**Product**
A floor-standing lithium-ion battery cabinet that feeds an uninterruptible power supply (UPS) when the mains fails.

**Who needs it and why**
Data rooms and hospitals must bridge the minutes until their generators run. Floor space beside the UPS is short, and failed battery sections must be replaced quickly.

**Power**
- 150 kW for at least 10 minutes from full charge
- UPS battery port: 380 to 540 V DC, neither pole earthed

**Size and site**
- At most 750 mm wide, 700 mm deep with handle, 2200 mm high and 550 kg
- Wall behind and cabinets touching both sides: installed and serviced from the front
- Floors up to 10 mm out of level
- Fixed to the floor; withstands 1000 N at the top, forwards or backwards
- Can be craned in fully loaded
- Room at 18 to 28 °C; unattended, with one inspection a year

**Safety and service**
- IP20; with the door open and no tools used, a 12.5 mm probe reaches nothing live
- A remote stop, a broken stop wire or a cell fault disconnects the battery
- Gas from a venting cell must not blow into the cells above
- Replaceable battery sections of at most 20 kg
- Door opens at least 100°

**Must connect to**
- One 185 mm² cable a pole, 26 mm across, from above; lugs with two M10 holes 30 mm apart
- Two 230 V control feeds and signal cables, from above; site earth lug M8
- The site's front floor bracket: five M12 bolts, 27 mm above the floor, at 0, ±193 and ±279 mm from the middle

**Business**
- 3000 cabinets a year
- Mid-priced: the cells will dominate the cost, so the rest must be economical

The designer's answer:

## From the UPS port to a cell count

A lithium-ion cell of this type runs from 3.0 to 4.2 V. The port's 540 V allows 540 / 4.2 = 128 cells, which give 538 V full and 384 V empty, so both ends fit the port.

The energy needed is 150 kW × 10 min = 25 kWh. With 67 Ah cells the string holds 128 × 3.8 V × 67 Ah = 32.6 kWh, 30% more, for losses and ageing. The highest current is 150 kW / 384 V = 391 A. I size the conductors for 450 A.

The other load cases are:
- **Crane:** 470 kg on two of four eye bolts is 2.3 kN each.
- **Feet:** a cabinet rocking on two of its four feet also puts 2.3 kN on each.
- **Pull at the top:** 1000 N at 1.97 m is 1970 Nm. The weight, about 230 mm behind the front feet, resists with 1060 Nm. The rest, over the 482 mm to the rear anchor, lifts there with 1.9 kN. Each front foot then carries (4.6 + 1.9) / 2 = 3.25 kN. Backwards, the weight resists with 4.6 kN × 0.222 m = 1020 Nm, and the front bracket, 533 mm before the rear feet, must hold 1.8 kN. On a levelled cabinet it can't until its nuts are movable.

## Four choices that set the layout

| Question | Chosen | Rejected | Why it loses |
|---|---|---|---|
| Cells in a module | 8 | 16 | 16 × 1.88 kg = 30 kg in cells alone; the limit is 20 |
| | | 4 | 31 joints between modules instead of 15 |
| Columns | 2 of 8 | 1 of 16 | 16 × 180 mm = 2880 mm; the limit is 2200 |
| | | 3 | 645 + 240 = 885 mm; the limit is 750 |
| Heat | stored in the cells | fans | 15 kW at a 15 K air rise needs 0.83 m³/s, and fans wear |
| Disconnection | breaker with undervoltage release | contactor | it still needs a separate hand-operated isolator |

If a tenth of the power is lost in the cells, 15 kW × 600 s = 9 MJ warms 241 kg of cells by about 37 K. Ordinary draught then cools them.

The heavy modules stand low, from z 70 to about 1490 mm. Switchgear and controls go above them, where the cables arrive.

## A module that breathes and slides out

Cells stand at a pitch of 48 mm, with corrugated spacers that leave upright air ways. Foam pads press the stack with an estimated 1.5 kN between two hollow aluminium end plates. Four straps of 25 × 1 mm hold that at 15 MPa. Aged cells swell and push harder; that force must be measured against the 9 kN at which the straps yield beside their welds.

Aluminium bridges of 65 × 3 mm join the poles, at 2.3 A/mm². A hump in each bridge lets the cells move.

Two rear pegs enter the shelf's stop, and a screwed steel retainer holds the front. With its links, signal plugs and retainer off, the module pulls straight forward. The shelf floor has no openings, so gas from below turns toward the 29 mm chimney at the back.

## The string and how it is broken

On discharge, current goes down the right column and up the left. Copper bars of 30 × 5 mm carry 450 A at 3.0 A/mm² between their pads. Each series link has a slot at one end for the scatter of the welded shelves.

There is a 500 A fuse at each end of the string and one in its middle. With the middle fuse out, each half holds at most 64 × 4.2 = 269 V.

Three breaker poles in series share 538 V, or 179 V each. Two are in plus and one in minus; as neither side is earthed, a second earth fault could leave one pole to break it all. Whether the UPS reports the first fault must still be asked. The release is fed through the remote stop's break contact and the controller's transistors, so a broken wire also opens the breaker.

## Fixed and levelled from the front only

A rear anchor channel is bolted to the floor first. The cabinet slides back over its two tongues, and two M8 bolts, put in through the empty lowest bay, draw it down. The feet are turned through windows in the uprights and have 14 mm of travel.

The side panels wrap round the uprights and are screwed at front and back, so no head stands out toward the next cabinet.

## Door and dead front

Three screwed covers close off everything live behind the door. Their vent holes are 8 mm square, and only the breaker's escutcheon and toggle come through. The door therefore needs no interlock.

The door turns on three 8 mm pins, and a stay stops it at 120°. A push of 100 N on its open edge pulls the stay with 100 × 636 / 84 = 760 N.

## Pieces, materials and processes at 3000 a year

| Pieces | Material | Process and what it asks |
|---|---|---|
| Base channels, deck | S235, 3 mm | laser and brake; plain bends, welded |
| Uprights, shelves, top rails | DC01, 2 to 2.5 mm | turret and brake; drawn collars give thread length |
| Side rails; shelf guides | DC01 | progressive die; roll forming, constant section |
| Panels, inner covers, roof | DC01, 1 to 1.2 mm | laser or turret; oversize holes take up frame scatter |
| Door | DC01, 1.5 mm | laser and brake, with bought perforated sheet |
| Tray, fascia, lid, terminal covers | PC-ABS V0 | injection moulding; 1° draft |
| Bar carrier; cell spacers | PBT-GF30 V0; PP V0 | injection moulding |
| End plates; straps | aluminium 6063; 5052 | sawn extrusion; bent strip |
| Cell bridges, end bars | aluminium 1350 | progressive die |
| Series links; other bars | copper | blanked, 42,000 a year; laser cut, flat where possible |
| Clear shields | polycarbonate V0, 2 mm | steel-rule die, rims bent hot |

Cells, breaker, fuses, current sensor, power supplies, feet, lock, grommets and fasteners are bought.

## Order of assembly, with live parts in mind

1. Weld and coat the frame; fit feet, hinge arms, sides and back.
2. Build the switchgear and control unit on the bench, screw them in and fit the roof.
3. Slide in the modules from the bottom up. Each holds at most 34 V.
4. Bolt and shield the switchgear while no two modules are linked.
5. Link each column from the top down, covering the upper module's terminals before the next link.
6. Fit the middle fuse and its hood last, then the inner covers and the door.

The cabinet goes to site with its lowest bay empty, because anchoring and levelling need that room. The two lowest modules and the middle fuse are fitted there. If the cabinet is craned in full, they come out again first.

## Check against the brief

| Target | Verdict |
|---|---|
| 150 kW for 10 min | 13 min by energy before losses; to be tested at this rate |
| 380 to 540 V | met: 384 to 538 V |
| 750 × 700 × 2200 mm | met: 650 × 610 × 1984, over handle, rear screws and extended feet |
| 550 kg | met: 470 kg |
| Front access | met, with the lowest bay empty for anchoring and levelling |
| 10 mm out of level | met: 14 mm |
| 1000 N at the top | anchor bolts at 26 MPa (944 N / 36.6 mm²) without preload, which also loads the rear feet: its torque must be worked out; missed backwards once levelled, until the front nuts can move; missed at the feet: the base sheet over the loaded feet yields at its surface by estimate (312 MPa against 235). Deck and base side channels must be 4 mm thick, about 4 kg more: 312 × (3/4)² = 176 MPa; they, the welds, front bracket and floor fixings to be tested |
| Craned in loaded | 2.3 kN an eye with upright slings, under the 3.3 kN of an M12 eye bolt (DIN 580); slanting slings pull harder, so a lifting beam must be prescribed; welds to be tested |
| 18 to 28 °C, unattended | no fans or filters; missed at 28 °C, where the cells end near 65 °C; cell temperature to be tested |
| IP20, 12.5 mm probe | met on the drawing: the widest way through is an 11 mm deck slot |
| Disconnection | to be tested, fault by fault |
| Vent gas | to be tested |
| Section of 20 kg | met by estimate: 15 kg of cells and about 3 kg of case; the time for a swap isn't known and must be taken on a prototype |
| Door 100° | met: 120° standing alone; about 115° beside a touching cabinet, whose door it then meets |
| Cables, earth | met: two M10 bolts a pole, 30 mm apart, M32 entries for the 26 mm cables, M20 entries above for both feeds and the signals, M8 stud |
| Front bracket at 27 mm | missed once levelled: met only with the feet drawn in, as levelling raises the five M12 nuts by up to 14 mm. The base front must let these nuts move down to the bracket's 27 mm, by the 10 mm that the floor can ask; 14 mm would run them into its lower bend |
| Mid-priced | not costed |

Of these weak spots I accept only the second:
- A discharge that starts at 28 °C ends near 65 °C, so the cells must cool before the next one. Such cells are commonly allowed 60 °C: a like cell that loses at most 7% of the power, even when aged, is needed (28 + 0.7 × 37 = 54 °C), perhaps at a higher price. The controller must signal the UPS to hold back recharging until the cells have cooled; that the UPS obeys is still to be checked.
- The middle fuse's base must come out before either of the two lowest modules.
- Rocking on two feet brings the base sheet over a foot close to its yield point, so the cabinet is levelled before it is fully loaded. A 1000 N push at the top goes past that point and may leave a small dent.

The model that follows has none of this yet: the thicker base sheet, the cooler cell with its delayed recharging and the movable front nuts all hold up its release.

design.py (build123d, millimetres) builds the pieces and their assembly, and ends with product, the parts list, where each made piece names the folder of its shop programs. Its other words: bodies: what moves as one, the first standing still; joins: how the copies of a body hold; joints: a tree, each at 0 in the pose drawn; after: joints that move first; holds_by: the pair that keeps a setting, or hand, or load; stops: copies that meet at the end of a range; loops: pins that close a linkage; springs: their two ends; cables: drawn only; order: each copy with the way it comes from, and how far; show: about six seconds of the product at work; along: threaded on before the wire is fixed; yearly: how many are made in a year; spec: the ratings, loads, sizes and flows of such a product; tools: tool points with their payload; harnesses: wires and cables with their ends, holds and runs, cut to length. Part 1 of 5:

FILE: design.py
"""Lithium-ion UPS battery cabinet: 16 modules of 8 cells, 486 V, 67 Ah, 450 A.

x to the right, y back from the door's face, z up from the floor.
"""

import math

from build123d import *
from build123d.topology import SkipClean


# ---------------------------------------------------------------- sizes
WIDTH, DEPTH, HEIGHT = 650, 587, 1970
CLEAR = {3: 3.4, 4: 4.5, 5: 5.5, 6: 6.6, 8: 9, 10: 11, 12: 14}  # clearance holes
CLINCH = {4: (5.4, 7.9, 2), 5: (6.4, 8.7, 2), 6: (8.7, 11, 4)}  # clinch nuts: shank, body, height
DRAFT, ROOT_R = 1, 0.8  # of mouldings: walls, ribs and bosses
END_PLAY, CATCH_PLAY = 0.05, 0.3  # behind a steel clip, and behind a catch on a moulding

# Base
BASE_T, BASE_H, BASE_FRONT_Y, BASE_FLANGE = 3, 47, 4, 36
BASE_HOLES_X, BASE_HOLE_Z = (-279, -193, 0, 193, 279), 27  # M12, for the front anchor fitted on site
BASE_REAR_Y, BASE_REAR_FLANGE = 547, 28
CHANNEL_H, WELD_GAP = BASE_H - BASE_T, 0.1
ANCHOR_T, ANCHOR_L, ANCHOR_H = 4, 456, 32.5  # the heads of its floor bolts pass under the deck
ANCHOR_W, ANCHOR_Y = DEPTH - BASE_REAR_Y, (BASE_REAR_Y + DEPTH) / 2
ANCHOR_BOLT_X, ANCHOR_PLATE_W, ANCHOR_PLATE_T = 210, 28, 6
TONGUES_X, TONGUE_W, TONGUE_L, TONGUE_POINT, TONGUE_WINDOW = (-110, 110), 60, 55, 15, (62, 22)  # the windows are high enough for the feet's travel
ANCHOR_HOLES_X, ANCHOR_HOLE_D = (-175, -45, 45, 175), 13  # for M12 floor bolts
FEET_Y, FOOT_TRAVEL, FOOT_PITCH = (85, 537), 14, 1.75
FOOT_D, FOOT_PAD_H, FOOT_STEM_H, FOOT_KEY = 50, 10, 130, (8, 10)  # the key stays above the lowest shelf's flanges
FOOT_HEXAGON = (17, 8)  # where the back stands free, an open spanner also reaches a rear foot through the end of its base channel
KEY_WINDOW, KEY_WINDOW_Z = (50, 40), FOOT_STEM_H + (FOOT_KEY[1] - FOOT_TRAVEL) / 2  # a ratchet spanner reaches each foot from the front, through the empty lowest bay
CLIP_D, CLIP_T, CLIP_GROOVE, CLIP_Z = 18.5, 1.1, 9, BASE_H + FOOT_TRAVEL  # DIN 6799: it meets the deck at the end of the foot's travel
DECK_SLOT, DECK_SLOTS, DECK_SLOT_PITCH, DECK_SLOT_Y = (50, 11), 6, 60, 563  # air for the rear chimney

# Frame
FRAME_T, FRAME_X, BAY_X = 2.5, 322.5, 232  # half widths outside and between the uprights
FRAME_FRONT, FRAME_REAR, FRAME_TOP = 40, 582, 1964
UPRIGHT_D, FRAME_COLLAR = 130, 2  # with its drawn collar, a tapped hole is nearly as long as a nut
UPRIGHT_W, UPRIGHT_H, FRAME_D = FRAME_X - BAY_X, FRAME_TOP - BASE_H, FRAME_REAR - FRAME_FRONT
FOOT_X, FRAME_Y, FRAME_Z = (BAY_X + FRAME_X) / 2, (FRAME_FRONT + FRAME_REAR) / 2, (BASE_H + FRAME_TOP) / 2
RAIL_H, RAIL_W, RAIL_HOLE_IN = 60, 40, 22.5
TOP_RAIL_Z, TOP_RAIL_W, TOP_HOLE_IN = FRAME_TOP - RAIL_H / 2, 32, 20
SIDE_RAILS_Z = (650, 1290, TOP_RAIL_Z)
EYE_DY, ROOF_SCREW_DY, ROOF_SCREWS_X = 115, 70, (-200, 0, 200)
SIDE_RAIL_L = FRAME_D - 2 * UPRIGHT_D
LIFT_T, LIFT_W, LIFT_L = 6, 2 * (RAIL_W - RAIL_HOLE_IN), SIDE_RAIL_L - 2 * EYE_DY  # under each seat for a DIN 580 eye bolt M12
BRACE_H, BRACE_RISE, BRACE_Y, BRACES_Z = 60, 500, 572, (450, 1020, 1590)  # the lowest leaves room for a ratchet on the anchor bolts
SHELF_T, SHELF_Y, SHELF_D, SHELF_Z, SHELF_PITCH, ROWS = 2, 130, 421, 70, 180, 8
SHELF_LIP, SHELF_STOP, SHELF_SIDE = 22, 25, 30
SHELVES_Z = [SHELF_Z + row * SHELF_PITCH for row in range(ROWS + 1)]
GUIDE_T, GUIDE_W, GUIDE_H, GUIDE_L = 1.5, 32, 14, 380
GUIDE_PEG_D, GUIDE_PEG_H, GUIDE_PEG_DY, SHELF_COLLAR = 5, 1, 150, 1.5
ROW_D, ROW_IN, ROW_PITCH, ROW_COUNT = 8, 112, SHELF_PITCH / 4, 42  # the uprights' row of holes for jig pins and cable ties
ROW_Z = FRAME_Z - ROW_PITCH * (ROW_COUNT - 1) / 2 - SHELF_Z
RELIEF = 2  # between a flange's end and the next bend
SHEET_PLAY = 0.5  # where sheet slips over or into another piece, half on each side; drawn open where screws close it
EARTH_STUD = (90, 1920)  # y, z on the latch upright's web
TIE_SLOT, TIE_SLOTS_DX = (3, 6), (-4.5, 4.5)  # two slots leave a bridge for a cable tie
SIGNAL_EXIT, SIGNAL_EXIT_D, SIGNAL_EXIT_TIE = (90, 1565), 50, 45  # y, z where the site's signal cables leave the hinge upright

# Panels
PANEL_T, PANEL_R, PANEL_RETURN, PANEL_H = 1.2, 3, 22, UPRIGHT_H - 1
PANEL_PLAY, PANEL_HOLE, PANEL_SLOT = 2, 8, (9.5, 6.5)  # take up the scatter of the welded frame
PANEL_D, PANEL_FRONT = FRAME_D + 2 * PANEL_T + PANEL_PLAY, FRAME_FRONT - PANEL_T - SHEET_PLAY / 2  # over a side panel's returns
PANEL_Y, RETURN_SLOT = PANEL_FRONT + PANEL_D / 2, (10, 7.5)  # the front return is screwed tight, and the rear one floats on shoulder screws
SIDE_SCREW_X, COVER_SCREW_X, BACK_W = 312, 262, 602
PANEL_SCREWS_DZ = (-900, -300, 300, 900)  # from the frame's middle
ROOF_VENT, ROOF_VENTS, ROOF_VENT_PITCH, ROOF_VENTS_DY = (8, 45), 28, 16, (140, 195)  # for warm air and vent gas
GLAND_T, GLAND_PLATE, ROOF_OPENING, GLAND_Y, GLAND_SCREW_DY = 2, (480, 150), (450, 100), 122, 62
CABLE_D, CABLE_Y = 26, 93.5  # one site cable of 185 mm2 a pole comes down plumb to a lug on its bar's front
FEED_GLANDS_X, FEED_GLAND_Y = (40, 80, 120), 105  # two 230 V feeds and the earth
SIGNAL_GLANDS_X, SIGNAL_GLANDS_Y = (-298, -262), (85, 125)  # over the hinge upright, which is the signal cables' duct
POWER_GLAND_D, SIGNAL_GLAND_D = 32.3, 20.3  # gland holes M32 and M20
CLEAT, CLEAT_Z, CLEAT_NUT = (92, 35, 24), 1940, 8  # grips both DC cables
CABLE_RAIL_Y, CABLE_RAIL_H, CABLE_RAIL_W = CABLE_Y + CLEAT[1] / 2, 36, 25

# Inner covers
COVER_T, COVER_W, COVER_FLANGE, COVER_SCREW_IN = 1, 542, 12, 60
COVER_SPANS = {"lower": (49, 729), "middle": (730, 1174), "upper": (1175, 1903)}
VENTS_Z, VENT_GRID, VENT_HOLE, VENT_PITCH = (223, 377, 927, 1083, 1456, 1611), (32, 11), 8, 10

# Door
DOOR_T, DOOR_W, DOOR_D, DOOR_Z, DOOR_LIP = 1.5, 646, 32, 50, 12
DOOR_H, DOOR_R = HEIGHT - DOOR_Z, 2 * DOOR_T
WINDOW_W, WINDOW_H, WINDOW_Z = 498, 1560, 910
MESH_T, MESH_LAP = 1, 12
MESH_W, MESH_H = WINDOW_W + 2 * MESH_LAP, WINDOW_H + 2 * MESH_LAP
MESH_HOLE, MESH_PITCH = 10, 12
MESH_GRID = (WINDOW_W // MESH_PITCH, WINDOW_H // MESH_PITCH)
BADGE_W, BADGE_H, BADGE_T, BADGE_Z = 97, 40, 4, 1804
BADGE_WALL, BADGE_RIB, BADGE_PEG_D, BADGE_PEG_X = 2.5, 1.5, 3, 36
STIFFENER_T, STIFFENER_W, STIFFENER_H, STIFFENER_L = 1.2, 30, 14, 400
STILE_X, STILES_Z, CROSS_STIFFENERS_Z = 284, (600, 1345), (88, 1880)
BUFFER_X, BUFFERS_Z, BUFFER_D, BUFFER_H = SIDE_SCREW_X, (360, 1660), 16, 8  # the latched door squeezes them by 18%
FRAME_STUD, DOOR_STUD = (-286, 1945), (-280, 1830)  # x, z of the earth strap's ends
RING_T, STUD_L, STUD_FLANGE, STUD_FLANGE_D = 0.8, 18, 8, 12  # a ring terminal on a stud's bare seat, its barrel turned away from the nut
FRAME_NUT_Y, DOOR_NUT_Y = FRAME_FRONT - STUD_FLANGE - RING_T, DOOR_T + STUD_FLANGE + RING_T

# Hinges
HINGES_Z, DOOR_SWING, DOOR_LIFT = (200, 1000, 1800), 120, 23
BARREL_D, BARREL_H, BUSH_D, BUSH_H, BUSH_FLANGE, BUSH_RIM, BARREL_CHAMFER = 16, 30, 10, 8, 1.5, 14, 0.4
PIN_D, PIN_H, PIN_SPIGOT, PIN_PLAY, PIN_PRESS = 8, 20, 6, 0.15, 0.04
BUSH_PRESS = 0.1  # the bore closes by as much
HINGE_IN = DOOR_T + BARREL_D / 2
HINGE_X, HINGE_Y = -DOOR_W / 2 + HINGE_IN, HINGE_IN
ARM_T, ARM_R, ARM_ANGLE, ARM_W, ARM_H, ARM_X, ARM_SCREWS_DZ = 4, 7, 30, 26, 62, -286, (-26, -50)
HINGE_SWING = DOOR_SWING + 4  # the stay stops the door before its edge meets the arms

# Door stay: a bar turns on the frame, and its pin runs in a slot on the door
STAY_X, STAY_Y, STAY_Z, STAY_L, STAY_W = -165, 19, 1940, 305, 20
STAY_LEG, TRACK_D, TRACK_END, TRACK_PLAY = 30, 29, 15, 0.8
LIFT_STOP = (-100, STAY_Z + ARM_T + 5)  # x, z of a bolt that stands 1 over stay and track: the door lifts off only when it is open

# Swing handle
HANDLE_W, HANDLE_H, HANDLE_X, HANDLE_Z = 36, 162, 277, 1032
HOUSING_H, HOUSING_FLOOR = 6, 3
HANDLE_CUTOUT = (25, 150)
SPINDLE_DZ, LOCK_DZ = 63, -49
SPINDLE_Z, LOCK_Z = HANDLE_Z + SPINDLE_DZ, HANDLE_Z + LOCK_DZ
LEVER_W, LEVER_L, LEVER_WALL, LEVER_FRONT, LEVER_LIFT = 26, 139, 2.5, 10, 30
CROWN_R, CROWNS_DZ = 24, (1, -123)  # the lever's face curves down to the housing from here, toward each end
PIVOT_Y, PIVOT_D, PIVOT_PLAY = -10, 4, 0.2
LEVER_BACK = -PIVOT_Y - HOUSING_FLOOR
SPINDLE_D, SPINDLE_HEAD_D, SPINDLE_HEAD_H, SPINDLE_SQUARE, BOSS_L = 12, 15, 11.5, 8, 18
SPINDLE_TOP, SPINDLE_END, SPINDLE_TAP, SPINDLE_DRILL = -HOUSING_FLOOR - SPINDLE_HEAD_H, BOSS_L + 4, 11, 14
SPRING_D, SPRING_WIRE, SPRING_L, SPRING_FREE, SPRING_DZ = 3.2, 0.5, 11.5, 17, -4.6
SPRING_Y = PIVOT_Y - LEVER_FRONT + LEVER_WALL + SPRING_L
SPINDLE_PLAY, SPRING_POCKET = 0.25, 3.5
LOCK_D, BEZEL_D, PLUG_D = 16, 18, 11
LOCK_BOSS, LOCK_L, LOCK_SLOT, BEZEL_T = 4, 16, (7, 20), 1.2
LOCK_FLATS, LOCK_PLAY, LEVER_RIB = 13.5, 0.2, 1.5  # the barrel's two flats keep it from turning with the key
CHEEK, CHEEK_Y = (3.6, 8), 4  # bears on the pivot pin on each side of the spindle's head
BOSS_D, CLAMP_BOSS_D, CLAMP_PILOT = 19.5, 9, 3.6
CAM_STOP, CAM_STOP_H, STOP_WEB = 4.5, 3, 3.5
HOUSING_RIB, HOUSING_CORE_D, HOUSING_CORE_IN = (2.4, 3), 4, 4.5
HOUSING_GROOVE, HOUSING_GROOVE_IN = (1.6, 1.2), 2  # cores out the rim from behind
CAM_T, CAM_W, CAM_HUB, CAM_REACH, CAM_TAIL, CAM_Y = 4, 14, 18, 21, 12.5, BOSS_L + CATCH_PLAY
CAM_LEAD, CAM_LEAD_ANGLE = 2, 20
CLAMP_T, CLAMP_W, CLAMP_H, CLAMP_L, CLAMP_SCREW_DZ = 1.5, 30, 12, 76, 26
KEEPER_X, KEEPER_FOOT, KEEPER_LIP, KEEPER_H = 303.5, 30, 12, 22
KEEPER_SCREW_X, KEEPER_SCREW_DZ = 283, 28

# Module: origin on the shelf, in the middle of its front edge
MODULE_W, MODULE_H, MODULE_X = 216, 155, 120
CELL_W, CELL_T, CELL_H, CELLS, CELL_Z = 173, 45, 125, 8, 7  # prismatic cell 67 Ah
POLE_X, POLE_W, POLE_H, CELL_VENT, FILLER_X = 62, 20, 2.5, (30, 12), 38
SPACER_T, SPACER_H, SPACER_WEB = 3, CELL_H - 2, 1
PAD_T, PAD_GAP = 5, 3.5  # foam, squeezed by 30%: it presses the stack with about 1.5 kN, and takes up the cells' tolerance
SPACER_LIP, SPACER_LIP_W, SPACER_LEDGE, FILM_T, FILM_PLAY = 1.5, 14, 1.5, 0.5, 0.1
WAVES, WAVE_PITCH, WAVE_CREST, SPACER_POSTS_X = 5, 32, 4, (80.5, 84)
END_T, END_WALL, END_R, END_FRONT, END_TAP = 12, 2.5, 6, 2, 16
END_WEB, END_PORT_IN = 9, 7  # a web takes each screw
STACK_W, CELL_PITCH, CELL_TOP = CELL_W + 2 * (SPACER_LIP + FILM_T), CELL_T + SPACER_T, CELL_Z + CELL_H
END_W = STACK_W - 1  # the straps bear on the films whatever the widths' scatter
CELLS_Y = [END_FRONT + END_T + PAD_GAP + CELL_T / 2 + i * CELL_PITCH for i in range(CELLS)]
GAPS_Y = [y + CELL_PITCH / 2 for y in CELLS_Y[:-1]]
STACK_Y = (CELLS_Y[0] + CELLS_Y[-1]) / 2
STACK_L = 2 * (STACK_Y - END_FRONT)
ENDS_Y = [STACK_Y + s * (STACK_L / 2 - END_PORT_IN) for s in (-1, 1)]
PADS_Y = [STACK_Y + s * (STACK_L - 2 * END_T - PAD_GAP) / 2 for s in (-1, 1)]
STRAP_T, STRAP_W, STRAP_LAP, STRAPS_Z = 1, 25, 20, (33, 106)  # four a module: they yield at 9 kN where the welds have softened them
WALL, TRAY_W, TRAY_L, TRAY_H, TRAY_BEAD = 2.5, 208.8, 421, 138, 1.3
FLOOR_RIB_X, FLOOR_RIB_L, RIB_T, BEAD_IN = 80, 34, 2, 20
LID_WALL, LID_Z, LID_HOOKS_Y, HOOK_W, BARB = 2, 130, (60, 210, 360), 12, 0.8
LID_REAR, HOOK_TIP, HOOK_CATCH = TRAY_L + LID_WALL + 0.5, TRAY_W / 2 + TRAY_BEAD - BARB, TRAY_H - WALL - LID_Z - CATCH_PLAY
LID_VENT, LID_VENT_DY = (40, 4), 5  # over the cells' vents
WELL_D, WELL_BOSS_D = 10.6, 14.2  # round the heads of the module's screws
COLLAR_D, COLLAR_WALL, COLLAR_H = 15, 1.6, 9  # round the front screw's well: with it, the creepage from the minus bar is over 14
FASCIA_D, FASCIA_Z, FASCIA_SCREWS_X, FASCIA_SCREW_Z = 14, 17.5, (-68, 30, 68), 84  # a screw lies close under each terminal
EAR_X, EAR_Z, RETAINER_W, RETAINER_T, RETAINER_VENT = 90, -14, 204, 2.5, (70, 5)
TOE, TOE_X, TOE_Z, TOE_PEG_D, TOE_PEG_L, TOE_PEG_Z, RETAINER_SLOT = (40, 16.5), 60, 11.5, 8, 5, 8.5, (15, 8.6)  # the retainer bears on the fascia's two toes
REAR_PEG_X, REAR_PEG_Z, REAR_PEG_D, REAR_PEG_L, REAR_SLOT = 45, 14, 10, 8, (18, 11)  # hold the module's rear down
BUMPERS_X, BUMPER_Z, BUMPER_H, BUMPER_PLAY = (-60, -30, -15, 15, 30, 60), 12, 14, 0.2  # ribs between the shelf's stop and the rear end plate
GRIP, GRIP_Z = (90, 24), 54
BARRIER_T, BARRIER_H, BARRIER_Z = 2.4, 25, (96, 152)  # longer than the bare bars, and over 7 higher than the bolts' heads
FASCIA_VENT, FASCIA_VENTS, FASCIA_VENT_PITCH, FASCIA_VENT_X, FASCIA_VENT_Z = (22, 4), 6, 10, 90, 50
BRIDGE_AT, BRIDGE, BRIDGE_H, BRIDGE_EYE = (-57, 28), (4, 10), 4, (5.5, 2)  # for the chain jumper's cable tie
NUT_AF, NUT_H, NUT_WAIST, NUT_GROOVE = 17, 10, 14, 3  # M8, moulded in: its wide face spreads the bolt's pull over the soft bar
NUT_BOSS_D, NUT_RIBS_DX = 25, (-5, 5)
CELL_BAR_T, CELL_BAR_X, CELL_BAR_END = 3, (35, 100), 15  # bridges 65 x 3: 2.3 A/mm2 at 450 A
END_BAR_T, END_BAR_R, TERMINAL_W = 5, 6.5, 40  # end bars 40 x 5: 2.25 A/mm2
HUMP, BAR_PEG_X, BAR_PEG_D, BAR_PEG_SLOT = 6.2, 92, 5, (8, 5.3)
WELD_WINDOW, SIGHT_D = (44, 38), 5  # the carrier stays clear of the welds; the laser finds each pole through a hole
WELD_WELL = (10, 17)  # coined into an end bar, it leaves a thin rim to weld
AIR_SLOT, AIR_SLOT_L = 4, 60  # in the carrier, over the gaps between the cells
CARRIER_W, NOSE_BOSS_D, NOSE_PILOT, BOARD_REST_X, BAR_POST = 202, 6.5, 2.3, 26, (12, 2)
CARRIER_T = 1.8  # the poles stand 0.7 proud, so that the bars lie on them alone
CARRIER_TOP = CELL_TOP + CARRIER_T
CELL_BAR_Z, RETURN_Z, MINUS_NECK_Y, CRANK_DY = CELL_TOP + POLE_H, 146, 13, 25
BEND_END_Y = END_BAR_R + 0.5 - FASCIA_D
MINUS_X, PLUS_X, TERMINAL_Z = 30, 80, 112
CAP_W, CAP_H, CAP_D, CAP_Z = 98, 64, 28, 124
CAP_SLIT, CAP_SLIT_D, CAP_SLOT, CAP_RELEASE = 3, 17, 3.2, 30  # each catch slopes by so many degrees: a pull of about 50 N frees the cover
CAP_X, CAP_CATCH = (MINUS_X + PLUS_X) / 2, WALL + CATCH_PLAY / 2
PCB_T, SPINE_W, SPINE_END, SPINE_CORNER, NOSE_X, NOSE_Y = 1.6, 64, 11, 10, (-85, -12), (-11, 18)
BOARD_SCREWS = [(-57, END_FRONT + END_T / 2), (-22, END_FRONT + STACK_L - END_T / 2)]  # their points end in hollows of the end plates
CHAIN_PORTS_X = (-72, -42)  # Micro-Fit 1x2 sockets J1 and J2
TAB_T, TAB_W, TAB_L, TAB_FOOT, TAB_DY, END_TAB_DY = 0.3, 4, 18, 6, 14, 3
TAB_STEP = (END_BAR_T - CELL_BAR_T) / 2  # the board's top lies half way between those of bridges and end bars, so that one tab serves both
MODULE_BOARD_Z = CELL_BAR_Z + CELL_BAR_T + TAB_STEP - PCB_T
BRIDGES = [(1 if i % 2 else -1, y) for i, y in enumerate(GAPS_Y)]  # side, y
SENSE_TABS = [(1, CELLS_Y[0] + END_TAB_DY), *[(s, y + TAB_DY if y > STACK_Y else y - TAB_DY) for s, y in BRIDGES], (1, CELLS_Y[-1] - END_TAB_DY)]
NTC_L, NTC_FILM, NTC_LEAD, NTC_LEAD_L, NTC_PITCH, NTC_HEAD = 25, (3.8, 0.5), (0.5, 0.15), 5, 1.8, 10  # film thermistor: sections, and the length that is bonded
THERMISTORS = [(26, CELLS_Y[2]), (26, CELLS_Y[5])]  # their leads' tips; each head lies beside a pole's weld

# Copper bars: all but the pole link and the centre fuse's cranked links lie in one plane
BAR_W, BAR_T, BAR_END, BAR_HOLE_PITCH = 30, 5, 15, 30  # DIN 43673 bar end 30
BAR_Y = SHELF_Y - FASCIA_D - END_BAR_T
CAP_MOUTH = (BAR_W + 3, END_BAR_T + BAR_T + 1)  # where a link leaves a terminal cover
LINK_STRAIGHT, SERVICE_DROP, LINK_SLOT = 52, 62, 12  # the slot takes up the scatter of the shelves
LOW_TERMINAL_Z, TOP_TERMINAL_Z = SHELVES_Z[0] + TERMINAL_Z, SHELVES_Z[-2] + TERMINAL_Z

# Switchgear
INSULATOR_H, INSULATOR_D, INSERT_AF, INSERT_L = 35, 30, 13, 14
INSERT_WAIST, INSERT_GROOVE = 11.5, 4
PLATE_T, PLATE_X, PLATE_TOP, PLATE_FLANGE, PLATE_NOTCH = 2, 229, 1900, 20, (-60, 1625)
PLATE_Y, PLATE_Z = BAR_Y + INSULATOR_H, SHELVES_Z[-1]
BRACKET_W, BRACKET_D, BRACKET_L, BRACKET_Z, PLATE_SCREW_X, PLATE_SCREW_DZ = 28, 16, 50, 1765, 217, 105
BREAKER_L, BREAKER_W, BREAKER_D, BREAKER_Z = 255, 140, 105, 1735  # 630 A frame, lying across
BREAKER_POLE, BREAKER_PAD_X, BREAKER_FIX, BREAKER_SEAT = 45, 113.5, (86, 22.5), 42
ESCUTCHEON, TOGGLE_DY, TOGGLE_T, TOGGLE_W, TOGGLE_THROW = (110, 46), -85, 10, 16, 30
BREAKER_DIAL, BREAKER_TAP, TOGGLE_D, TOGGLE_L = (52, -46), 16, 20, 52
PLUS_POLE_Z, MINUS_POLE_Z = BREAKER_Z - BREAKER_POLE, BREAKER_Z + BREAKER_POLE
FEED_LANE, INNER_LANE, OUTER_LANE, PLUS_LANE, DC_PAD_Z = 146, 150, 192, 202, 1840
REAR_TERMINAL_D, REAR_TERMINAL_L, REAR_TERMINAL_HOLE = 26, 20, 30  # the breaker's two sleeved rear terminals
FUSES_X, FUSE_Z, FUSE_CENTRES, FUSE_BODY, FUSE_TAG = (120, OUTER_LANE), 1590, 110, 51, (25, 6)  # DIN 43653
FUSE_LOW, FUSE_HIGH = FUSE_Z - FUSE_CENTRES / 2, FUSE_Z + FUSE_CENTRES / 2
FUSE_BOLTS = [(x, z) for x in FUSES_X for z in (FUSE_LOW, FUSE_HIGH)]
FUSE_SWITCH, FUSE_SWITCH_DZ = (12, 20, 10), 12  # opens when the fuse's indicator springs out
CENTRE_FUSE = ((MINUS_X + PLUS_X) / 2, LOW_TERMINAL_Z - SERVICE_DROP)  # between the two columns
LINK_CRANK, LINK_CRANK_X, HOOD_POST_X = 18, 28, 64  # the centre fuse's links bring it clear of the fascias; x from their terminals
HOOD, HOOD_D, HOOD_POST_L, CENTRE_FUSE_Y = (246, 74), 65, 40, BAR_Y - BAR_T - LINK_CRANK
FUSE_BASE_T, FUSE_BASE_W, FUSE_BASE_H, FUSE_BASE_D, FUSE_BASE_NOTCH = 3, 222, 101, 50, 56
FUSE_BASE_SCREW, FUSE_BASE_SLOT, GUSSET, GUSSETS_X = (100, -38), 10, 32, (-85, -55, -20, 20, 55, 85)
PAD_BOLTS = [(-PLUS_LANE, MINUS_POLE_Z), (-INNER_LANE, MINUS_POLE_Z)]
LUG_BOLTS = [(-x, DC_PAD_Z - dz) for x in (PLUS_LANE, INNER_LANE) for dz in (0, BAR_HOLE_PITCH)]  # for the site cables' lugs
SENSOR_W, SENSOR_D, SENSOR_H, SENSOR_FIX, SENSOR_FOOT, SENSOR_SOCKET_Y = 52, 58, 24, 21, 3, -22
SHIELD_T, POST_L, SHIELD_GAP, LEAD_GAP = 2, BREAKER_D - 10, 4, 11  # the shields lie on the breaker's shoulders, over its terminal holes
TERMINAL_SHIELD, FUSE_SHIELD = (-226, -92, 1658, 1896), (86, 226, 1490, 1814)  # left, right, bottom, top
MAIN_BAR_NOTCH = (131, 174)  # in the fuse shield's lower rim
BAFFLE_X, BAFFLE_W, BAFFLE_D, BAFFLE_H, BAFFLE_SCREW, PLATE_COLLAR = FUSE_SHIELD[0] - 1, 22, 33, 36, (13, 9), 1.5
BAFFLE_Z = FUSE_LOW + (BAR_W - BAFFLE_H) / 2
MIDDLE_LANE = (INNER_LANE + PLUS_LANE) / 2
TERMINAL_POSTS, FUSE_POSTS = [(-155, 1740), (-112, 1860)], [(sum(FUSES_X) / 2, FUSE_Z), (217, 1795)]
POLE_WALL_T, POLE_WALL_Z, POLE_WALL_L, POLE_WALL_TAB, POLE_WALL_TAB_DZ = 3, 1802, 184, 16, 50  # between the DC terminals
DIN_L, DIN_W, DIN_H, DIN_T, DIN_TROUGH, DIN_SLOT, DIN_PITCH = 100, 35, 7.5, 1, 27, (15, 5.3), 25  # EN 60715 rail 35 x 7.5
DIN_SCREW = (DIN_L - DIN_PITCH) / 2
DIN_PLAY, DIN_HOOK = 0.1, (1.2, 3.5)  # a foot's hooks: how far they reach in, and back
HOLDER_H, FUSE_TERMINAL_H, RAIL_TERMINAL_H, RAIL_TERMINAL_W = 80, 58, 46, 6
HOLDER_D, RAIL_TERMINAL_D = 44, 32  # from the rail to the shoulder; the wires enter half way
SUPPLY_RAIL, SENSE_RAIL = (60, 1862), (20, 1605)
FUSE_TERMINALS_DX, NEUTRALS_DX, EARTHS_DX, HOLDER_W = (-16, -8), (-1, 5), (11, 17), 17.5
GROMMET_D = 16
PLATE_GROMMETS = [(-45, 1820), (-96, 1645), (144, 1735), (-20, 1648), (156, 1548), (-20, 1555)]  # in and out for mains, sensor and fuse switches
TIE_MOUNT, MAINS_TIE, SIGNAL_TIE, CONTROL_TIE, LIP_TIE = (20, 16, 5), (10, 1820), (-48, 1580), (-130, 1497), (0, 1497)
VOLTS_TIES, PORTS_TIE, CROSSING_TIE = [(72, 1562), (-10, 1527)], (-92, 1547), (-57, 208)  # on the plate, the control unit and the lowest terminal cover
SENSOR_TIE = (156, 1660)  # behind the plate, it keeps the sensor's cable off the pole link
FEEDS_TIE, FLOOR_TIE = (100, 62), (0, 185)  # y, z on the control unit's right wall, and x, y on its floor
SENSE_TAPS, TAP_TIE_Z = [(-160, PLUS_POLE_Z), (-135.5, MINUS_POLE_Z - 9)], 1642  # M4, on the plus and the minus terminal bar
BAR_PATHS = {  # centre lines, x and z, from the first bolt to the last
    "series": [(0, 0), (0, LINK_STRAIGHT), (PLUS_X - MINUS_X, SHELF_PITCH - LINK_STRAIGHT), (PLUS_X - MINUS_X, SHELF_PITCH)],
    "left link": [(MINUS_X - MODULE_X, LOW_TERMINAL_Z), (MINUS_X - MODULE_X, CENTRE_FUSE[1]), (CENTRE_FUSE[0] - FUSE_CENTRES / 2, CENTRE_FUSE[1])],
    "right link": [(PLUS_X + MODULE_X, LOW_TERMINAL_Z), (PLUS_X + MODULE_X, CENTRE_FUSE[1]), (CENTRE_FUSE[0] + FUSE_CENTRES / 2, CENTRE_FUSE[1])],
    "plus main": [(PLUS_X - MODULE_X, TOP_TERMINAL_Z), (PLUS_X - MODULE_X, FUSE_LOW), (FUSES_X[0], FUSE_LOW)],
    "minus main": [(MINUS_X + MODULE_X, TOP_TERMINAL_Z), (MINUS_X + MODULE_X, TOP_TERMINAL_Z + LINK_STRAIGHT), (OUTER_LANE, FUSE_LOW)],
    "plus fuse": [(FUSES_X[0], FUSE_HIGH), (FEED_LANE, FUSE_HIGH), (FEED_LANE, BREAKER_Z), (BREAKER_PAD_X, BREAKER_Z)],
    "pole link": [(-BREAKER_PAD_X, BREAKER_Z), (BREAKER_PAD_X, PLUS_POLE_Z)],
    "minus fuse": [(OUTER_LANE, FUSE_HIGH), (OUTER_LANE, MINUS_POLE_Z), (BREAKER_PAD_X, MINUS_POLE_Z)],
    "plus terminal": [(-BREAKER_PAD_X, PLUS_POLE_Z), (-PLUS_LANE, PLUS_POLE_Z), (-PLUS_LANE, DC_PAD_Z)],
    "minus terminal": [(-BREAKER_PAD_X, MINUS_POLE_Z), (-INNER_LANE, MINUS_POLE_Z), (-INNER_LANE, DC_PAD_Z)],
}

# Control unit: origin on the top shelf, in the middle of its front edge
CONTROL_T, CONTROL_W, CONTROL_D, CONTROL_H, CONTROL_X, CONTROL_FLANGE = 1.5, 152, 400, 95, -146, 20
CONTROL_EAR_X = MODULE_X + EAR_X + CONTROL_X
CONTROL_LID_SCREWS, MAINS_INLET, INLET_CUTOUT, INLET_L, INLET_RIM = [(60, 84), (370, 84)], (50, 79), (16.4, 12.2), 20, 2
CONTROL_STUD = (-15, 245)  # earths the case
REAR_VENT, REAR_VENTS, REAR_VENT_PITCH = (5, 50), 10, 12
FRONT_VENT, FRONT_VENTS, FRONT_VENT_PITCH, FRONT_VENTS_X = (5, 18), 8, 10, -20
BMS_W, BMS_Y, RACK_BOARD_L, SYSTEM_BOARD_L, BMS_HOLE_X, BMS_HOLES_Y = 140, 2, 160, 100, 64, (8, 96, 156)
RACK_BOARD_Z, BOARD_GAP = 10, 35
SYSTEM_BOARD_Z = RACK_BOARD_Z + PCB_T + BOARD_GAP
RACK_PORTS = {"chain out": (-46, 12), "chain in": (-28, 12), "sensor": (-8, 15), "breaker": (15, 18), "DC volts": (44, 22)}  # x, window
SYSTEM_PORTS = {"bus in": (-48.5, 17), "terminator": (-36.5, 8), "bus out": (-24.5, 17), "network": (-5, 17), "dry contacts": (23, 34)}  # x, window
PORT_H, LAMPS_X, LAMP_Z = 15, (46, 53), 2
PEG_D, PEG_IN, SOCKET_Z = 3, 4.6, PCB_T + 3  # a Micro-Fit socket's locating peg, and the height of its mouth
PORT_PEGS = {"chain out": (0, PEG_IN), "chain in": (0, PEG_IN), "sensor": (0, PEG_IN), "breaker": (2.35, PEG_IN),
             "DC volts": (6.3, 6.6), "bus in": (5.7, 7.6), "bus out": (5.7, 7.6), "network": (5.7, 10.9)}  # to each side, and in from the edge
FEEDS_X, LINK_PORT = (-42, 42), (-48, 138)  # the rack board's 24 V inputs, and its socket for the system board
LINK_NETS = {"+24V": "red", "GND": "black", "CAN_H": "yellow", "CAN_L": "green", "LOOP": "orange"}
SUPPLY, SUPPLY_Y, SUPPLY_Z, SUPPLY_FIX, SUPPLY_POLE = (30, 99, 82), 280, 47, 27.5, 9.5


# ---------------------------------------------------------------- planes and sketches
def level(z):
    """Sketch in x, y; a positive amount goes up."""
    return Plane.XY.offset(z)


def front(y):
    """Sketch in x, z; a positive amount comes forward."""
    return Plane.XZ.offset(-y)


def side(x):
    """Sketch in y, z; a positive amount goes to the right."""
    return Plane.YZ.offset(x)


def both(a):
    return (-a, a)


def grid(us, vs):
    return [(u, v) for u in us for v in vs]


def spaced(count, pitch, middle=0):
    return [middle + (i - (count - 1) / 2) * pitch for i in range(count)]


def about(origin, points):
    return [(u - origin[0], v - origin[1]) for u, v in points]


def circles(plane, points, d):
    with BuildSketch(plane) as sketch, Locations(*points):
        Circle(d / 2)
    return sketch.sketch


def hexagons(plane, points, flats):
    with BuildSketch(plane) as sketch, Locations(*points):
        RegularPolygon(flats / 2, 6, major_radius=False)
    return sketch.sketch


def slots(plane, points, length, width, turn=0):
    with BuildSketch(plane) as sketch, Locations(*points):
        SlotOverall(length, width, turn)
    return sketch.sketch


def rectangles(plane, points, w, h, r=0):
    with BuildSketch(plane) as sketch, Locations(*points):
        RectangleRounded(w, h, r) if r else Rectangle(w, h)
    return sketch.sketch


def span(plane, u0, u1, v0, v1, r=0):
    return rectangles(plane, [((u0 + u1) / 2, (v0 + v1) / 2)], abs(u1 - u0), abs(v1 - v0), r)


def outline(plane, corners, r=0):
    """A closed outline; a corner is (u, v), rounded by r, or (u, v, its own radius)."""
    with BuildSketch(plane) as sketch:
        Polygon(*[c[:2] for c in corners], align=None)
        for c in corners:
            if radius := c[2] if len(c) > 2 else r:
                fillet(sketch.vertices().sort_by_distance((*c[:2], 0))[0], radius)
    return sketch.sketch


def beside(path, distance, left_r, right_r, end_r=0):
    """The line at a distance to the left of a path, with a radius for its left and for its right turns."""
    points = [Vector(*p) for p in path]
    ways = [(b - a).normalized() for a, b in zip(points, points[1:])]
    corners = []
    for p, a, b in zip(points, ways[:1] + ways, ways + ways[-1:]):
        q, turn = p + Vector(0, 0, 1).cross(a + b) * (distance / (1 + a.dot(b))), a.cross(b).Z
        corners.append((q.X, q.Y, end_r if abs(turn) < 1e-6 else left_r if turn > 0 else right_r))
    return corners


def folded(plane, path, t, r=0):
    """Section of a bent sheet: the metal lies left of the path, inside radii are r or one thickness."""
    r = r or t
    return outline(plane, beside(path, 0, r + t, r) + beside(path, t, r, r + t)[::-1])


def channel(plane, w, h, t, r=0):
    """Section of a channel: its web lies on v = 0, its legs reach to v = h."""
    path = [(-w / 2, h), (-w / 2, 0), (w / 2, 0), (w / 2, h)]
    return folded(plane, path if h > 0 else path[::-1], t, r)


def rib(plane, a, b):
    return outline(plane, beside([a, b], -RIB_T / 2, 0, 0) + beside([a, b], RIB_T / 2, 0, 0)[::-1])


def tie_bridges(plane, points):
    return rectangles(plane, [(u + du, v) for u, v in points for du in TIE_SLOTS_DX], *TIE_SLOT)


def perforated(plane, width, counts, hole, pitch, middle=0):
    """A field of square holes, as one strip of sheet for each row."""
    with BuildSketch() as row:
        Rectangle(width, pitch)
        with GridLocations(pitch, pitch, counts[0], 1):
            Rectangle(hole, hole, mode=Mode.SUBTRACT)
    return [plane.location * Pos(0, v) * row.face() for v in spaced(counts[1], pitch, middle)]


def edges_at(piece, axis, place):
    """The edges of a piece in the making that lie in one plane across an axis."""
    return piece.edges().filter_by_position(axis, place - 0.01, place + 0.01)


CENTRE = [(0, 0)]
CUT = Mode.SUBTRACT


# ---------------------------------------------------------------- base and frame
FEET, ANCHOR_BOLTS = grid(both(FOOT_X), FEET_Y), grid(both(ANCHOR_BOLT_X), [ANCHOR_Y])
FUSE_BASE_SCREWS = grid(spaced(2, 2 * FUSE_BASE_SCREW[0], CENTRE_FUSE[0]), [BAR_Y + FUSE_BASE_SCREW[1]])


def make_base_front():
    """The channel that shows under the door."""
    with BuildPart() as p:
        extrude(folded(side(0), [(BASE_FLANGE, BASE_H), (0, BASE_H), (0, 0), (BASE_FLANGE, 0)], BASE_T), FRAME_X, both=True)
        extrude(circles(front(0), grid(BASE_HOLES_X, [BASE_HOLE_Z]), CLEAR[12]), -BASE_T, mode=CUT)
    return p.part


def make_base_cap():
    """Closes an end of the front channel."""
    edge = BASE_T + WELD_GAP
    with BuildPart() as p:
        extrude(outline(side(0), [(edge, edge, BASE_T), (BASE_FLANGE, edge), (BASE_FLANGE, BASE_H - edge), (edge, BASE_H - edge, BASE_T)], BASE_T / 2), BASE_T / 2, both=True)
    return p.part


def make_base_rear():
    with BuildPart() as p:
        extrude(folded(side(0), [(-BASE_REAR_FLANGE, 0), (0, 0), (0, CHANNEL_H), (-BASE_REAR_FLANGE, CHANNEL_H)], BASE_T), BAY_X, both=True)
        extrude(rectangles(front(0), grid(TONGUES_X, [CHANNEL_H / 2]), *TONGUE_WINDOW, 2), BASE_T, mode=CUT)
    return p.part


def make_base_side():
    """Lies under two uprights and takes two levelling feet."""
    with BuildPart() as p:
        extrude(channel(front(0), UPRIGHT_W, -CHANNEL_H, BASE_T), FRAME_D / 2, both=True)
        extrude(circles(level(0), about((0, FRAME_Y), grid([0], FEET_Y)), CLEAR[12]), -BASE_T, mode=CUT)
    return p.part


def make_base_deck():
    with BuildPart() as p:
        extrude(rectangles(level(0), CENTRE, 2 * FRAME_X, FRAME_D), BASE_T)
        for points, d in ((FEET, CLEAR[12]), (ANCHOR_BOLTS, CLEAR[10]), (FUSE_BASE_SCREWS, CLINCH[5][0])):
            extrude(circles(level(0), about((0, FRAME_Y), points), d), BASE_T, mode=CUT)
        extrude(slots(level(0), grid(spaced(DECK_SLOTS, DECK_SLOT_PITCH), [DECK_SLOT_Y - FRAME_Y]), *DECK_SLOT), BASE_T, mode=CUT)
    return p.part


def make_rear_anchor():
    """A channel, bolted to the floor first. The cabinet slides back over its tongues and is levelled; two bolts from inside then draw it down on its feet. Origin: the middle of its top."""
    face, half = -ANCHOR_W / 2, TONGUE_W / 2
    root, tip = face + 2 * ANCHOR_T + RELIEF, face - TONGUE_L
    edge = [(half, root, 0), (half, tip + TONGUE_POINT), (half - TONGUE_POINT, tip)]
    with BuildPart() as p:
        extrude(channel(side(0), ANCHOR_W, -ANCHOR_H, ANCHOR_T), ANCHOR_L / 2, both=True)
        for x in TONGUES_X:
            extrude(span(level(0), *spaced(2, TONGUE_W + 2 * ANCHOR_T, x), face, root), -ANCHOR_H, mode=CUT)  # bend reliefs
            extrude(outline(level(0), [(x + s * u, *rest) for s in (-1, 1) for u, *rest in edge[::-s]], ANCHOR_T), -ANCHOR_T)
        extrude(circles(level(0), grid(ANCHOR_HOLES_X, [0]), ANCHOR_HOLE_D), -ANCHOR_T, mode=CUT)
        extrude(circles(level(0), grid(both(ANCHOR_BOLT_X), [0]), CLEAR[8]), -ANCHOR_T, mode=CUT)
    return p.part


def make_anchor_plate():
    """Doubles the deck under an anchor bolt; its welds lead the bolt's pull into the rear upright."""
    with BuildPart() as p:
        extrude(rectangles(level(0), CENTRE, 2 * (BAY_X - ANCHOR_BOLT_X), ANCHOR_PLATE_W, ANCHOR_PLATE_T / 2), ANCHOR_PLATE_T)
        extrude(slots(level(0), CENTRE, CLEAR[10], CLEAR[8]), ANCHOR_PLATE_T, mode=CUT)  # a slot for the tongues' side play
    return p.part


def upright(hand, screws, clinch_nuts=(), studs=(), exits=(), windows=(KEY_WINDOW_Z - FRAME_Z,)):
    """A channel, open to the side panel, that doubles as a cable way. Origin: mid-height, where web and face meet."""
    path = [(hand * UPRIGHT_W, UPRIGHT_D), (0, UPRIGHT_D), (0, 0), (hand * (UPRIGHT_W - RELIEF), 0)]  # the face clears the panel's bend
    origin = (hand * BAY_X, FRAME_Z)
    taps = about(origin, screws + grid([hand * SIDE_SCREW_X], PANEL_SCREWS_Z))
    with BuildPart() as p:
        extrude(folded(level(0), path[::hand], FRAME_T), UPRIGHT_H / 2, both=True)
        extrude(circles(front(FRAME_T), taps, 5 + FRAME_T), -FRAME_COLLAR)
        extrude(circles(front(0), taps, 5), -FRAME_T - FRAME_COLLAR, mode=CUT)  # drawn collars, tapped M5
        extrude(circles(side(0), grid([ROW_IN], spaced(ROW_COUNT, ROW_PITCH)), ROW_D), hand * FRAME_T, mode=CUT)
        extrude(rectangles(side(0), grid([FEET_Y[0] - FRAME_FRONT], windows), *KEY_WINDOW, 6), hand * FRAME_T, mode=CUT)
        if clinch_nuts:
            extrude(circles(front(0), about(origin, clinch_nuts), CLINCH[6][0]), -FRAME_T, mode=CUT)
        if studs:
            extrude(circles(side(0), about((FRAME_FRONT, FRAME_Z), studs), 8), hand * FRAME_T, mode=CUT)
        if exits:
            extrude(circles(side(0), about((FRAME_FRONT, FRAME_Z), exits), SIGNAL_EXIT_D), hand * FRAME_T, mode=CUT)
            extrude(tie_bridges(side(0), about((FRAME_FRONT, FRAME_Z - SIGNAL_EXIT_TIE), exits)), hand * FRAME_T, mode=CUT)
    return p.part


COVER_SCREWS_Z = [z for z0, z1 in COVER_SPANS.values() for z in (z0 + COVER_SCREW_IN, z1 - COVER_SCREW_IN)]
PANEL_SCREWS_Z = [FRAME_Z + dz for dz in PANEL_SCREWS_DZ]
ARM_SCREWS = [(ARM_X, z + dz) for z in HINGES_Z for dz in ARM_SCREWS_DZ]
KEEPER_SCREWS = [(KEEPER_SCREW_X, SPINDLE_Z + dz) for dz in both(KEEPER_SCREW_DZ)]


def make_hinge_upright():
    return upright(-1, grid([-COVER_SCREW_X], COVER_SCREWS_Z), clinch_nuts=ARM_SCREWS, exits=[SIGNAL_EXIT])


def make_latch_upright():
    return upright(1, grid([COVER_SCREW_X], COVER_SCREWS_Z) + KEEPER_SCREWS, studs=[EARTH_STUD])


def make_rear_upright():
    """Alike at both ends: upside down, it serves the other side."""
    return upright(1, grid([COVER_SCREW_X], PANEL_SCREWS_Z), windows=both(KEY_WINDOW_Z - FRAME_Z))


def rail(length, width, holes_in, screws_x, eyes_x=()):
    """A channel between two uprights. Origin: the middle of its web's outer face."""
    path = [(width, RAIL_H / 2), (0, RAIL_H / 2), (0, -RAIL_H / 2), (width, -RAIL_H / 2)]
    top, taps = level(RAIL_H / 2), grid(screws_x, [holes_in])
    with BuildPart() as p:
        extrude(folded(side(0), path, FRAME_T), length / 2, both=True)
        extrude(circles(level(RAIL_H / 2 - FRAME_T), taps, 5 + FRAME_T), -FRAME_COLLAR)
        extrude(circles(top, taps, 5), -FRAME_T - FRAME_COLLAR, mode=CUT)  # drawn collars, tapped M5
        if eyes_x:
            extrude(circles(top, grid(eyes_x, [holes_in]), CLEAR[12]), -FRAME_T, mode=CUT)
    return p.part


def make_side_rail():
    return rail(SIDE_RAIL_L, RAIL_W, RAIL_HOLE_IN, both(ROOF_SCREW_DY), both(EYE_DY))


def make_top_rail():
    plain = rail(2 * BAY_X, TOP_RAIL_W, TOP_HOLE_IN, ROOF_SCREWS_X)
    with BuildPart() as p:
        add(plain)
        extrude(circles(front(0), about((0, TOP_RAIL_Z), [LIFT_STOP]), CLEAR[8]), -FRAME_T, mode=CUT)
    return p.part


def make_cable_rail():
    """An angle under the gland plate that takes the site cables' pull, by a cleat and three ties. Origin: the middle of its face."""
    low, high = both(CABLE_RAIL_H / 2)
    with BuildPart() as p:
        extrude(folded(side(0), [(CABLE_RAIL_W, high), (0, high), (0, low)], FRAME_T), BAY_X, both=True)
        extrude(circles(front(0), [(-MIDDLE_LANE, 0)], CLEAR[8]), -FRAME_T, mode=CUT)
        extrude(tie_bridges(front(0), grid(FEED_GLANDS_X, [0])), -FRAME_T, mode=CUT)
    return p.part


def make_lifting_plate():
    """Doubles a top side rail's flange; its welds lead an eye bolt's pull into the rail's bend and the upright."""
    with BuildPart() as p:
        extrude(rectangles(level(0), CENTRE, LIFT_W, LIFT_L, LIFT_T / 2), -LIFT_T)
        extrude(circles(level(0), CENTRE, CLEAR[12]), -LIFT_T, mode=CUT)
    return p.part


def make_rear_brace():
    low, high = (BRACE_RISE - BRACE_H) / 2, (BRACE_RISE + BRACE_H) / 2
    with BuildPart() as p:
        extrude(outline(front(0), [(-BAY_X, -high), (BAY_X, low), (BAY_X, high), (-BAY_X, -low)]), FRAME_T / 2, both=True)
    return p.part


SHELF_SCREWS_X = [x + dx for x, dx in grid(both(MODULE_X), both(EAR_X))] + [CONTROL_X + CONTROL_EAR_X]
GUIDE_PEGS = grid([0], spaced(2, 2 * GUIDE_PEG_DY, SHELF_D / 2))

def make_shelf():
    """Front lip down for the modules' screws, rear lip up as their stop, slotted for their pegs. Its unbroken floor leads vent gas from below to the rear chimney."""
    lengthwise = [(SHELF_D, SHELF_STOP), (SHELF_D, 0), (0, 0), (0, -SHELF_LIP)]
    across = [(-BAY_X, SHELF_SIDE), (-BAY_X, -SHELF_T), (BAY_X, -SHELF_T), (BAY_X, SHELF_SIDE)]
    corner = 2 * SHELF_T + RELIEF
    screws, jig_pins = grid(SHELF_SCREWS_X, [EAR_Z]), grid([FRAME_FRONT + ROW_IN - SHELF_Y, FRAME_REAR - ROW_IN - SHELF_Y], [ROW_Z])
    with BuildPart() as p:
        extrude(folded(side(0), lengthwise, SHELF_T), BAY_X - corner, both=True)
        extrude(folded(front(corner), across, SHELF_T), -(SHELF_D + SHELF_T - 2 * corner))
        extrude(tie_bridges(front(0), [(0, EAR_Z)]), -SHELF_T, mode=CUT)
        extrude(slots(front(SHELF_D), [(x + dx, REAR_PEG_Z) for x, dx in grid(both(MODULE_X), both(REAR_PEG_X))], *REAR_SLOT), -SHELF_T, mode=CUT)
        extrude(circles(front(SHELF_T), screws, 5 + SHELF_T), -SHELF_COLLAR)
        extrude(circles(front(0), screws, 5), -SHELF_T - SHELF_COLLAR, mode=CUT)  # drawn collars, tapped M5
        extrude(circles(side(0), jig_pins, ROW_D), BAY_X, both=True, mode=CUT)
        extrude(circles(level(0), GUIDE_PEGS, GUIDE_PEG_D), GUIDE_PEG_H)  # half shears locate the guide
        extrude(circles(level(-SHELF_T), GUIDE_PEGS, GUIDE_PEG_D), GUIDE_PEG_H, mode=CUT)
    return p.part


def make_shelf_guide():
    with BuildPart() as p:
        extrude(channel(front(0), GUIDE_W, GUIDE_H, GUIDE_T), GUIDE_L / 2, both=True)
        extrude(circles(level(0), grid([0], both(GUIDE_PEG_DY)), GUIDE_PEG_D + SHEET_PLAY), GUIDE_T, mode=CUT)
    return p.part


# ---------------------------------------------------------------- panels and covers
def make_side_panel():
    """Its returns wrap the uprights, so that no screw stands out between bayed cabinets."""
    with BuildPart() as p:
        extrude(channel(level(0), PANEL_D, PANEL_RETURN, PANEL_T, PANEL_R), PANEL_H / 2, both=True)
        extrude(slots(side(0), grid([WIDTH / 2 - SIDE_SCREW_X], PANEL_SCREWS_DZ), *RETURN_SLOT, 90), PANEL_D / 2, both=True, mode=CUT)
    return p.part


def make_back_panel():
    with BuildPart() as p:
        extrude(rectangles(front(0), CENTRE, BACK_W, PANEL_H, 2), -PANEL_T)
        extrude(slots(front(0), grid(both(COVER_SCREW_X), PANEL_SCREWS_DZ), *PANEL_SLOT), -PANEL_T, mode=CUT)
    return p.part


EYES = grid(both(FRAME_X - RAIL_HOLE_IN), spaced(2, 2 * EYE_DY, FRAME_Y))
ROOF_SCREWS = grid(both(FRAME_X - RAIL_HOLE_IN), spaced(2, 2 * ROOF_SCREW_DY, FRAME_Y)) + grid(ROOF_SCREWS_X, [FRAME_REAR - TOP_HOLE_IN])
GLAND_FRONT_SCREWS, GLAND_REAR_SCREWS = (grid(ROOF_SCREWS_X, [GLAND_Y + dy]) for dy in both(GLAND_SCREW_DY))
POWER_GLANDS, FEED_GLANDS = grid([-PLUS_LANE, -INNER_LANE], [CABLE_Y]), grid(FEED_GLANDS_X, [FEED_GLAND_Y])
SIGNAL_GLANDS = grid(SIGNAL_GLANDS_X, SIGNAL_GLANDS_Y)


def make_roof():
    middle = (0, FRAME_Y)
    with BuildPart() as p:
        extrude(rectangles(level(0), [(0, PANEL_Y - FRAME_Y)], WIDTH, PANEL_D, 2), PANEL_T)
        extrude(rectangles(level(0), about(middle, [(0, GLAND_Y)]), *ROOF_OPENING), PANEL_T, mode=CUT)
        extrude(rectangles(level(0), grid(spaced(ROOF_VENTS, ROOF_VENT_PITCH), ROOF_VENTS_DY), *ROOF_VENT), PANEL_T, mode=CUT)
        for points, d in ((ROOF_SCREWS + GLAND_FRONT_SCREWS, PANEL_HOLE), (GLAND_REAR_SCREWS, CLINCH[5][0]), (EYES, CLEAR[12]), (SIGNAL_GLANDS, SIGNAL_GLAND_D)):
            extrude(circles(level(0), about(middle, points), d), PANEL_T, mode=CUT)
    return p.part


def make_gland_plate():
    with BuildPart() as p:
        extrude(rectangles(level(0), CENTRE, *GLAND_PLATE, 4), GLAND_T)
        for points, d in ((GLAND_FRONT_SCREWS + GLAND_REAR_SCREWS, PANEL_HOLE), (POWER_GLANDS, POWER_GLAND_D), (FEED_GLANDS, SIGNAL_GLAND_D)):
            extrude(circles(level(0), about((0, GLAND_Y), points), d), GLAND_T, mode=CUT)
    return p.part


def inner_cover(which):
    """A dead front with two vent fields. Origin: the middle of its lower edge, on the uprights' face."""
    z0, z1 = COVER_SPANS[which]
    h, flange_x = z1 - z0, BAY_X - 2 * RELIEF
    fields = [z - z0 for z in VENTS_Z if z0 < z < z1]
    field_w, field_h = (n * VENT_PITCH for n in VENT_GRID)
    with BuildPart() as p:
        extrude(rectangles(front(0), [(0, h / 2)], COVER_W, h), COVER_T)
        extrude(rectangles(front(0), grid([0], [0, h]), 2 * (flange_x + RELIEF), 6 * COVER_T), COVER_T, mode=CUT)  # bend reliefs
        extrude(folded(side(0), [(COVER_FLANGE, h), (-COVER_T, h), (-COVER_T, 0), (COVER_FLANGE, 0)], COVER_T), flange_x, both=True)
        extrude(slots(front(0), grid(both(COVER_SCREW_X), [COVER_SCREW_IN, h - COVER_SCREW_IN]), *PANEL_SLOT), COVER_T, mode=CUT)
        if z0 < BREAKER_Z < z1:  # the breaker's escutcheon comes through
            extrude(rectangles(front(0), [(0, BREAKER_Z - z0)], ESCUTCHEON[0] + 3, ESCUTCHEON[1] + 3), COVER_T, mode=CUT)
        extrude(rectangles(front(0), grid([0], fields), field_w, field_h), COVER_T, mode=CUT)
        with SkipClean():
            extrude([row for z in fields for row in perforated(front(0), field_w, VENT_GRID, VENT_HOLE, VENT_PITCH, z)], COVER_T, clean=False)
    return p.part


def make_lower_cover():
    return inner_cover("lower")


def make_middle_cover():
    return inner_cover("middle")


def make_upper_cover():
    return inner_cover("upper")
